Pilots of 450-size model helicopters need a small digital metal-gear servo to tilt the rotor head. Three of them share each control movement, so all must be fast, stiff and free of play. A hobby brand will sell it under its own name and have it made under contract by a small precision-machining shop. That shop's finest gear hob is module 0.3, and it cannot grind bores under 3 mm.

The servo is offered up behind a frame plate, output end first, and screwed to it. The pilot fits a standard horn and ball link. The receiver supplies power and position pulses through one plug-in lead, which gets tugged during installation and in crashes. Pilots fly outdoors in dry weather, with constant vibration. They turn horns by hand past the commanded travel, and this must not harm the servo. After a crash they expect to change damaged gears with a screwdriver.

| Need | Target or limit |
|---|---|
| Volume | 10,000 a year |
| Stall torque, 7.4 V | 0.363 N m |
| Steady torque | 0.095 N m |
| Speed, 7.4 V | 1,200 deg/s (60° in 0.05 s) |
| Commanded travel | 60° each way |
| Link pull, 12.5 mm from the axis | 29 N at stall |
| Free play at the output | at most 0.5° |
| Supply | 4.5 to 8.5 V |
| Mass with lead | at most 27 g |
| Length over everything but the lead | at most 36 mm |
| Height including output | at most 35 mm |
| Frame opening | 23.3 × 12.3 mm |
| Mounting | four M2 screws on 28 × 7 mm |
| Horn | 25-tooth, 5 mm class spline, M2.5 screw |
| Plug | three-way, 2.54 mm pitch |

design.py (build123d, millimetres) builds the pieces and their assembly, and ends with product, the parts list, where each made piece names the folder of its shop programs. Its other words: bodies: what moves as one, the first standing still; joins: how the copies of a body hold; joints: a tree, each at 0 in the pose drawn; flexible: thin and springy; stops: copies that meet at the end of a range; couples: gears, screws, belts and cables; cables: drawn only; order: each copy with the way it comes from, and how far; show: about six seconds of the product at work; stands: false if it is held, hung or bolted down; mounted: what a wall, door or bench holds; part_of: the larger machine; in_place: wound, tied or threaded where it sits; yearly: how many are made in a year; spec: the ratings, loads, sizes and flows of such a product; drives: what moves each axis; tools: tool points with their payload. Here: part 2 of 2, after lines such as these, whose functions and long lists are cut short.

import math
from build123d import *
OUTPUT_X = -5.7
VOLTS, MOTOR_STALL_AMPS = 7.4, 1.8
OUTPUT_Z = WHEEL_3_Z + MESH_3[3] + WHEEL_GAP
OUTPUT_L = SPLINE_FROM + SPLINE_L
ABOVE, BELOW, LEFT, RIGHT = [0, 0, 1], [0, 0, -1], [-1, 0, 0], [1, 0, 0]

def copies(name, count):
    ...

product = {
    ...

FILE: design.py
    "order": [
        {"put": ["Middle case-1"]},
        {"put": ["Gear pin-1"], "from": ABOVE, "travel": 4},
        {"group": "motor", "steps": [
            {"put": ["Motor can-1", "Motor cap-1", "Motor rotor-1", *copies("Motor tag", 2)]},
            {"put": ["Motor pinion-1"], "from": ABOVE, "travel": 4}]},
        {"put": ["@motor"], "from": BELOW, "travel": 16},
        {"put": ["Lower bearing outer-1", "Lower bearing inner-1"], "from": ABOVE, "travel": 4},
        {"put": ["Sensor shaft-1"], "from": ABOVE, "travel": 9},
        # Each gear goes on its axle with synthetic PTFE grease (NLGI 1) in its bore, on its ends and on its teeth, 0.05 g in all; the output's socket stays dry.
        {"put": ["First gear-1"], "from": ABOVE, "travel": 9},
        {"put": ["Second gear-1"], "from": ABOVE, "travel": 9},
        # The third pinion's bore is lapped to size after it is pressed into its wheel, since the press closes it.
        # The third gear is picked from three grades of its pinion: the thickest that rolls freely from stop to stop.
        {"group": "third", "steps": [
            {"put": ["Third gear-1"]},
            {"put": ["Third pinion-1"], "from": ABOVE, "travel": 3}]},
        {"put": ["@third"], "from": ABOVE, "travel": 7},
        {"group": "output", "steps": [
            {"put": ["Output gear-1"]},
            {"put": ["Stop plate-1"], "from": ABOVE, "travel": 8}]},
        {"put": ["@output"], "from": ABOVE, "travel": 6},
        # The cover goes on before the compound in the output's socket sets, so that the shaft lines up between both bearings.
        {"group": "cover", "steps": [
            {"put": ["Gear cover-1"]},
            {"put": ["Pin bush-1"], "from": BELOW, "travel": 9},
            {"put": ["Upper bearing outer-1", "Upper bearing inner-1"], "from": BELOW, "travel": 10}]},
        {"put": ["@cover"], "from": ABOVE, "travel": 14},
        # A fixture holds the cover on until the screws are in, and the servo is turned over. The potentiometer centres itself on the shaft before its glue sets.
        {"put": ["Potentiometer body-1", "Potentiometer rotor-1", *copies("Potentiometer tag", 3)], "from": BELOW, "travel": 16},
        # The board comes programmed, with lead and motor wires on it. The potentiometer's pins and the motor's tags are soldered from the open end.
        {"put": ["Control board-1"], "from": BELOW, "travel": 11},
        {"put": ["Grommet-1"], "from": BELOW, "travel": 9},
        {"group": "cup", "steps": [
            {"put": ["Bottom cup-1"]},
            {"put": ["Insulator-1"], "from": ABOVE, "travel": 9}]},
        {"put": ["@cup"], "from": BELOW, "travel": 9},
        {"put": copies("Case screw", 4), "from": ABOVE, "travel": 28},
        {"put": ["Plug housing-1", *copies("Plug contact", 3)], "from": ABOVE, "travel": 20},
        {"put": ["Twist tie-1"], "in_place": "wound"},
    ],
    "show": [
        {"move": {"output": 60}, "seconds": 1.2},
        {"move": {"output": -60}, "seconds": 2},
        {"move": {"output": 25}, "seconds": 1.2},
        {"move": {"output": -25}, "seconds": 0.9},
        {"move": {"output": 0}, "seconds": 0.7},
    ],
    "spec": {
        "grams": 24,
        "volts": VOLTS,
        "loads": [{"joint": "output", "newton_metres": 0.363}, {"on": "Output gear-1", "newtons": 29, "way": [0, 1, 0], "at": [OUTPUT_X, 0, OUTPUT_Z + OUTPUT_L]}],
    },
}
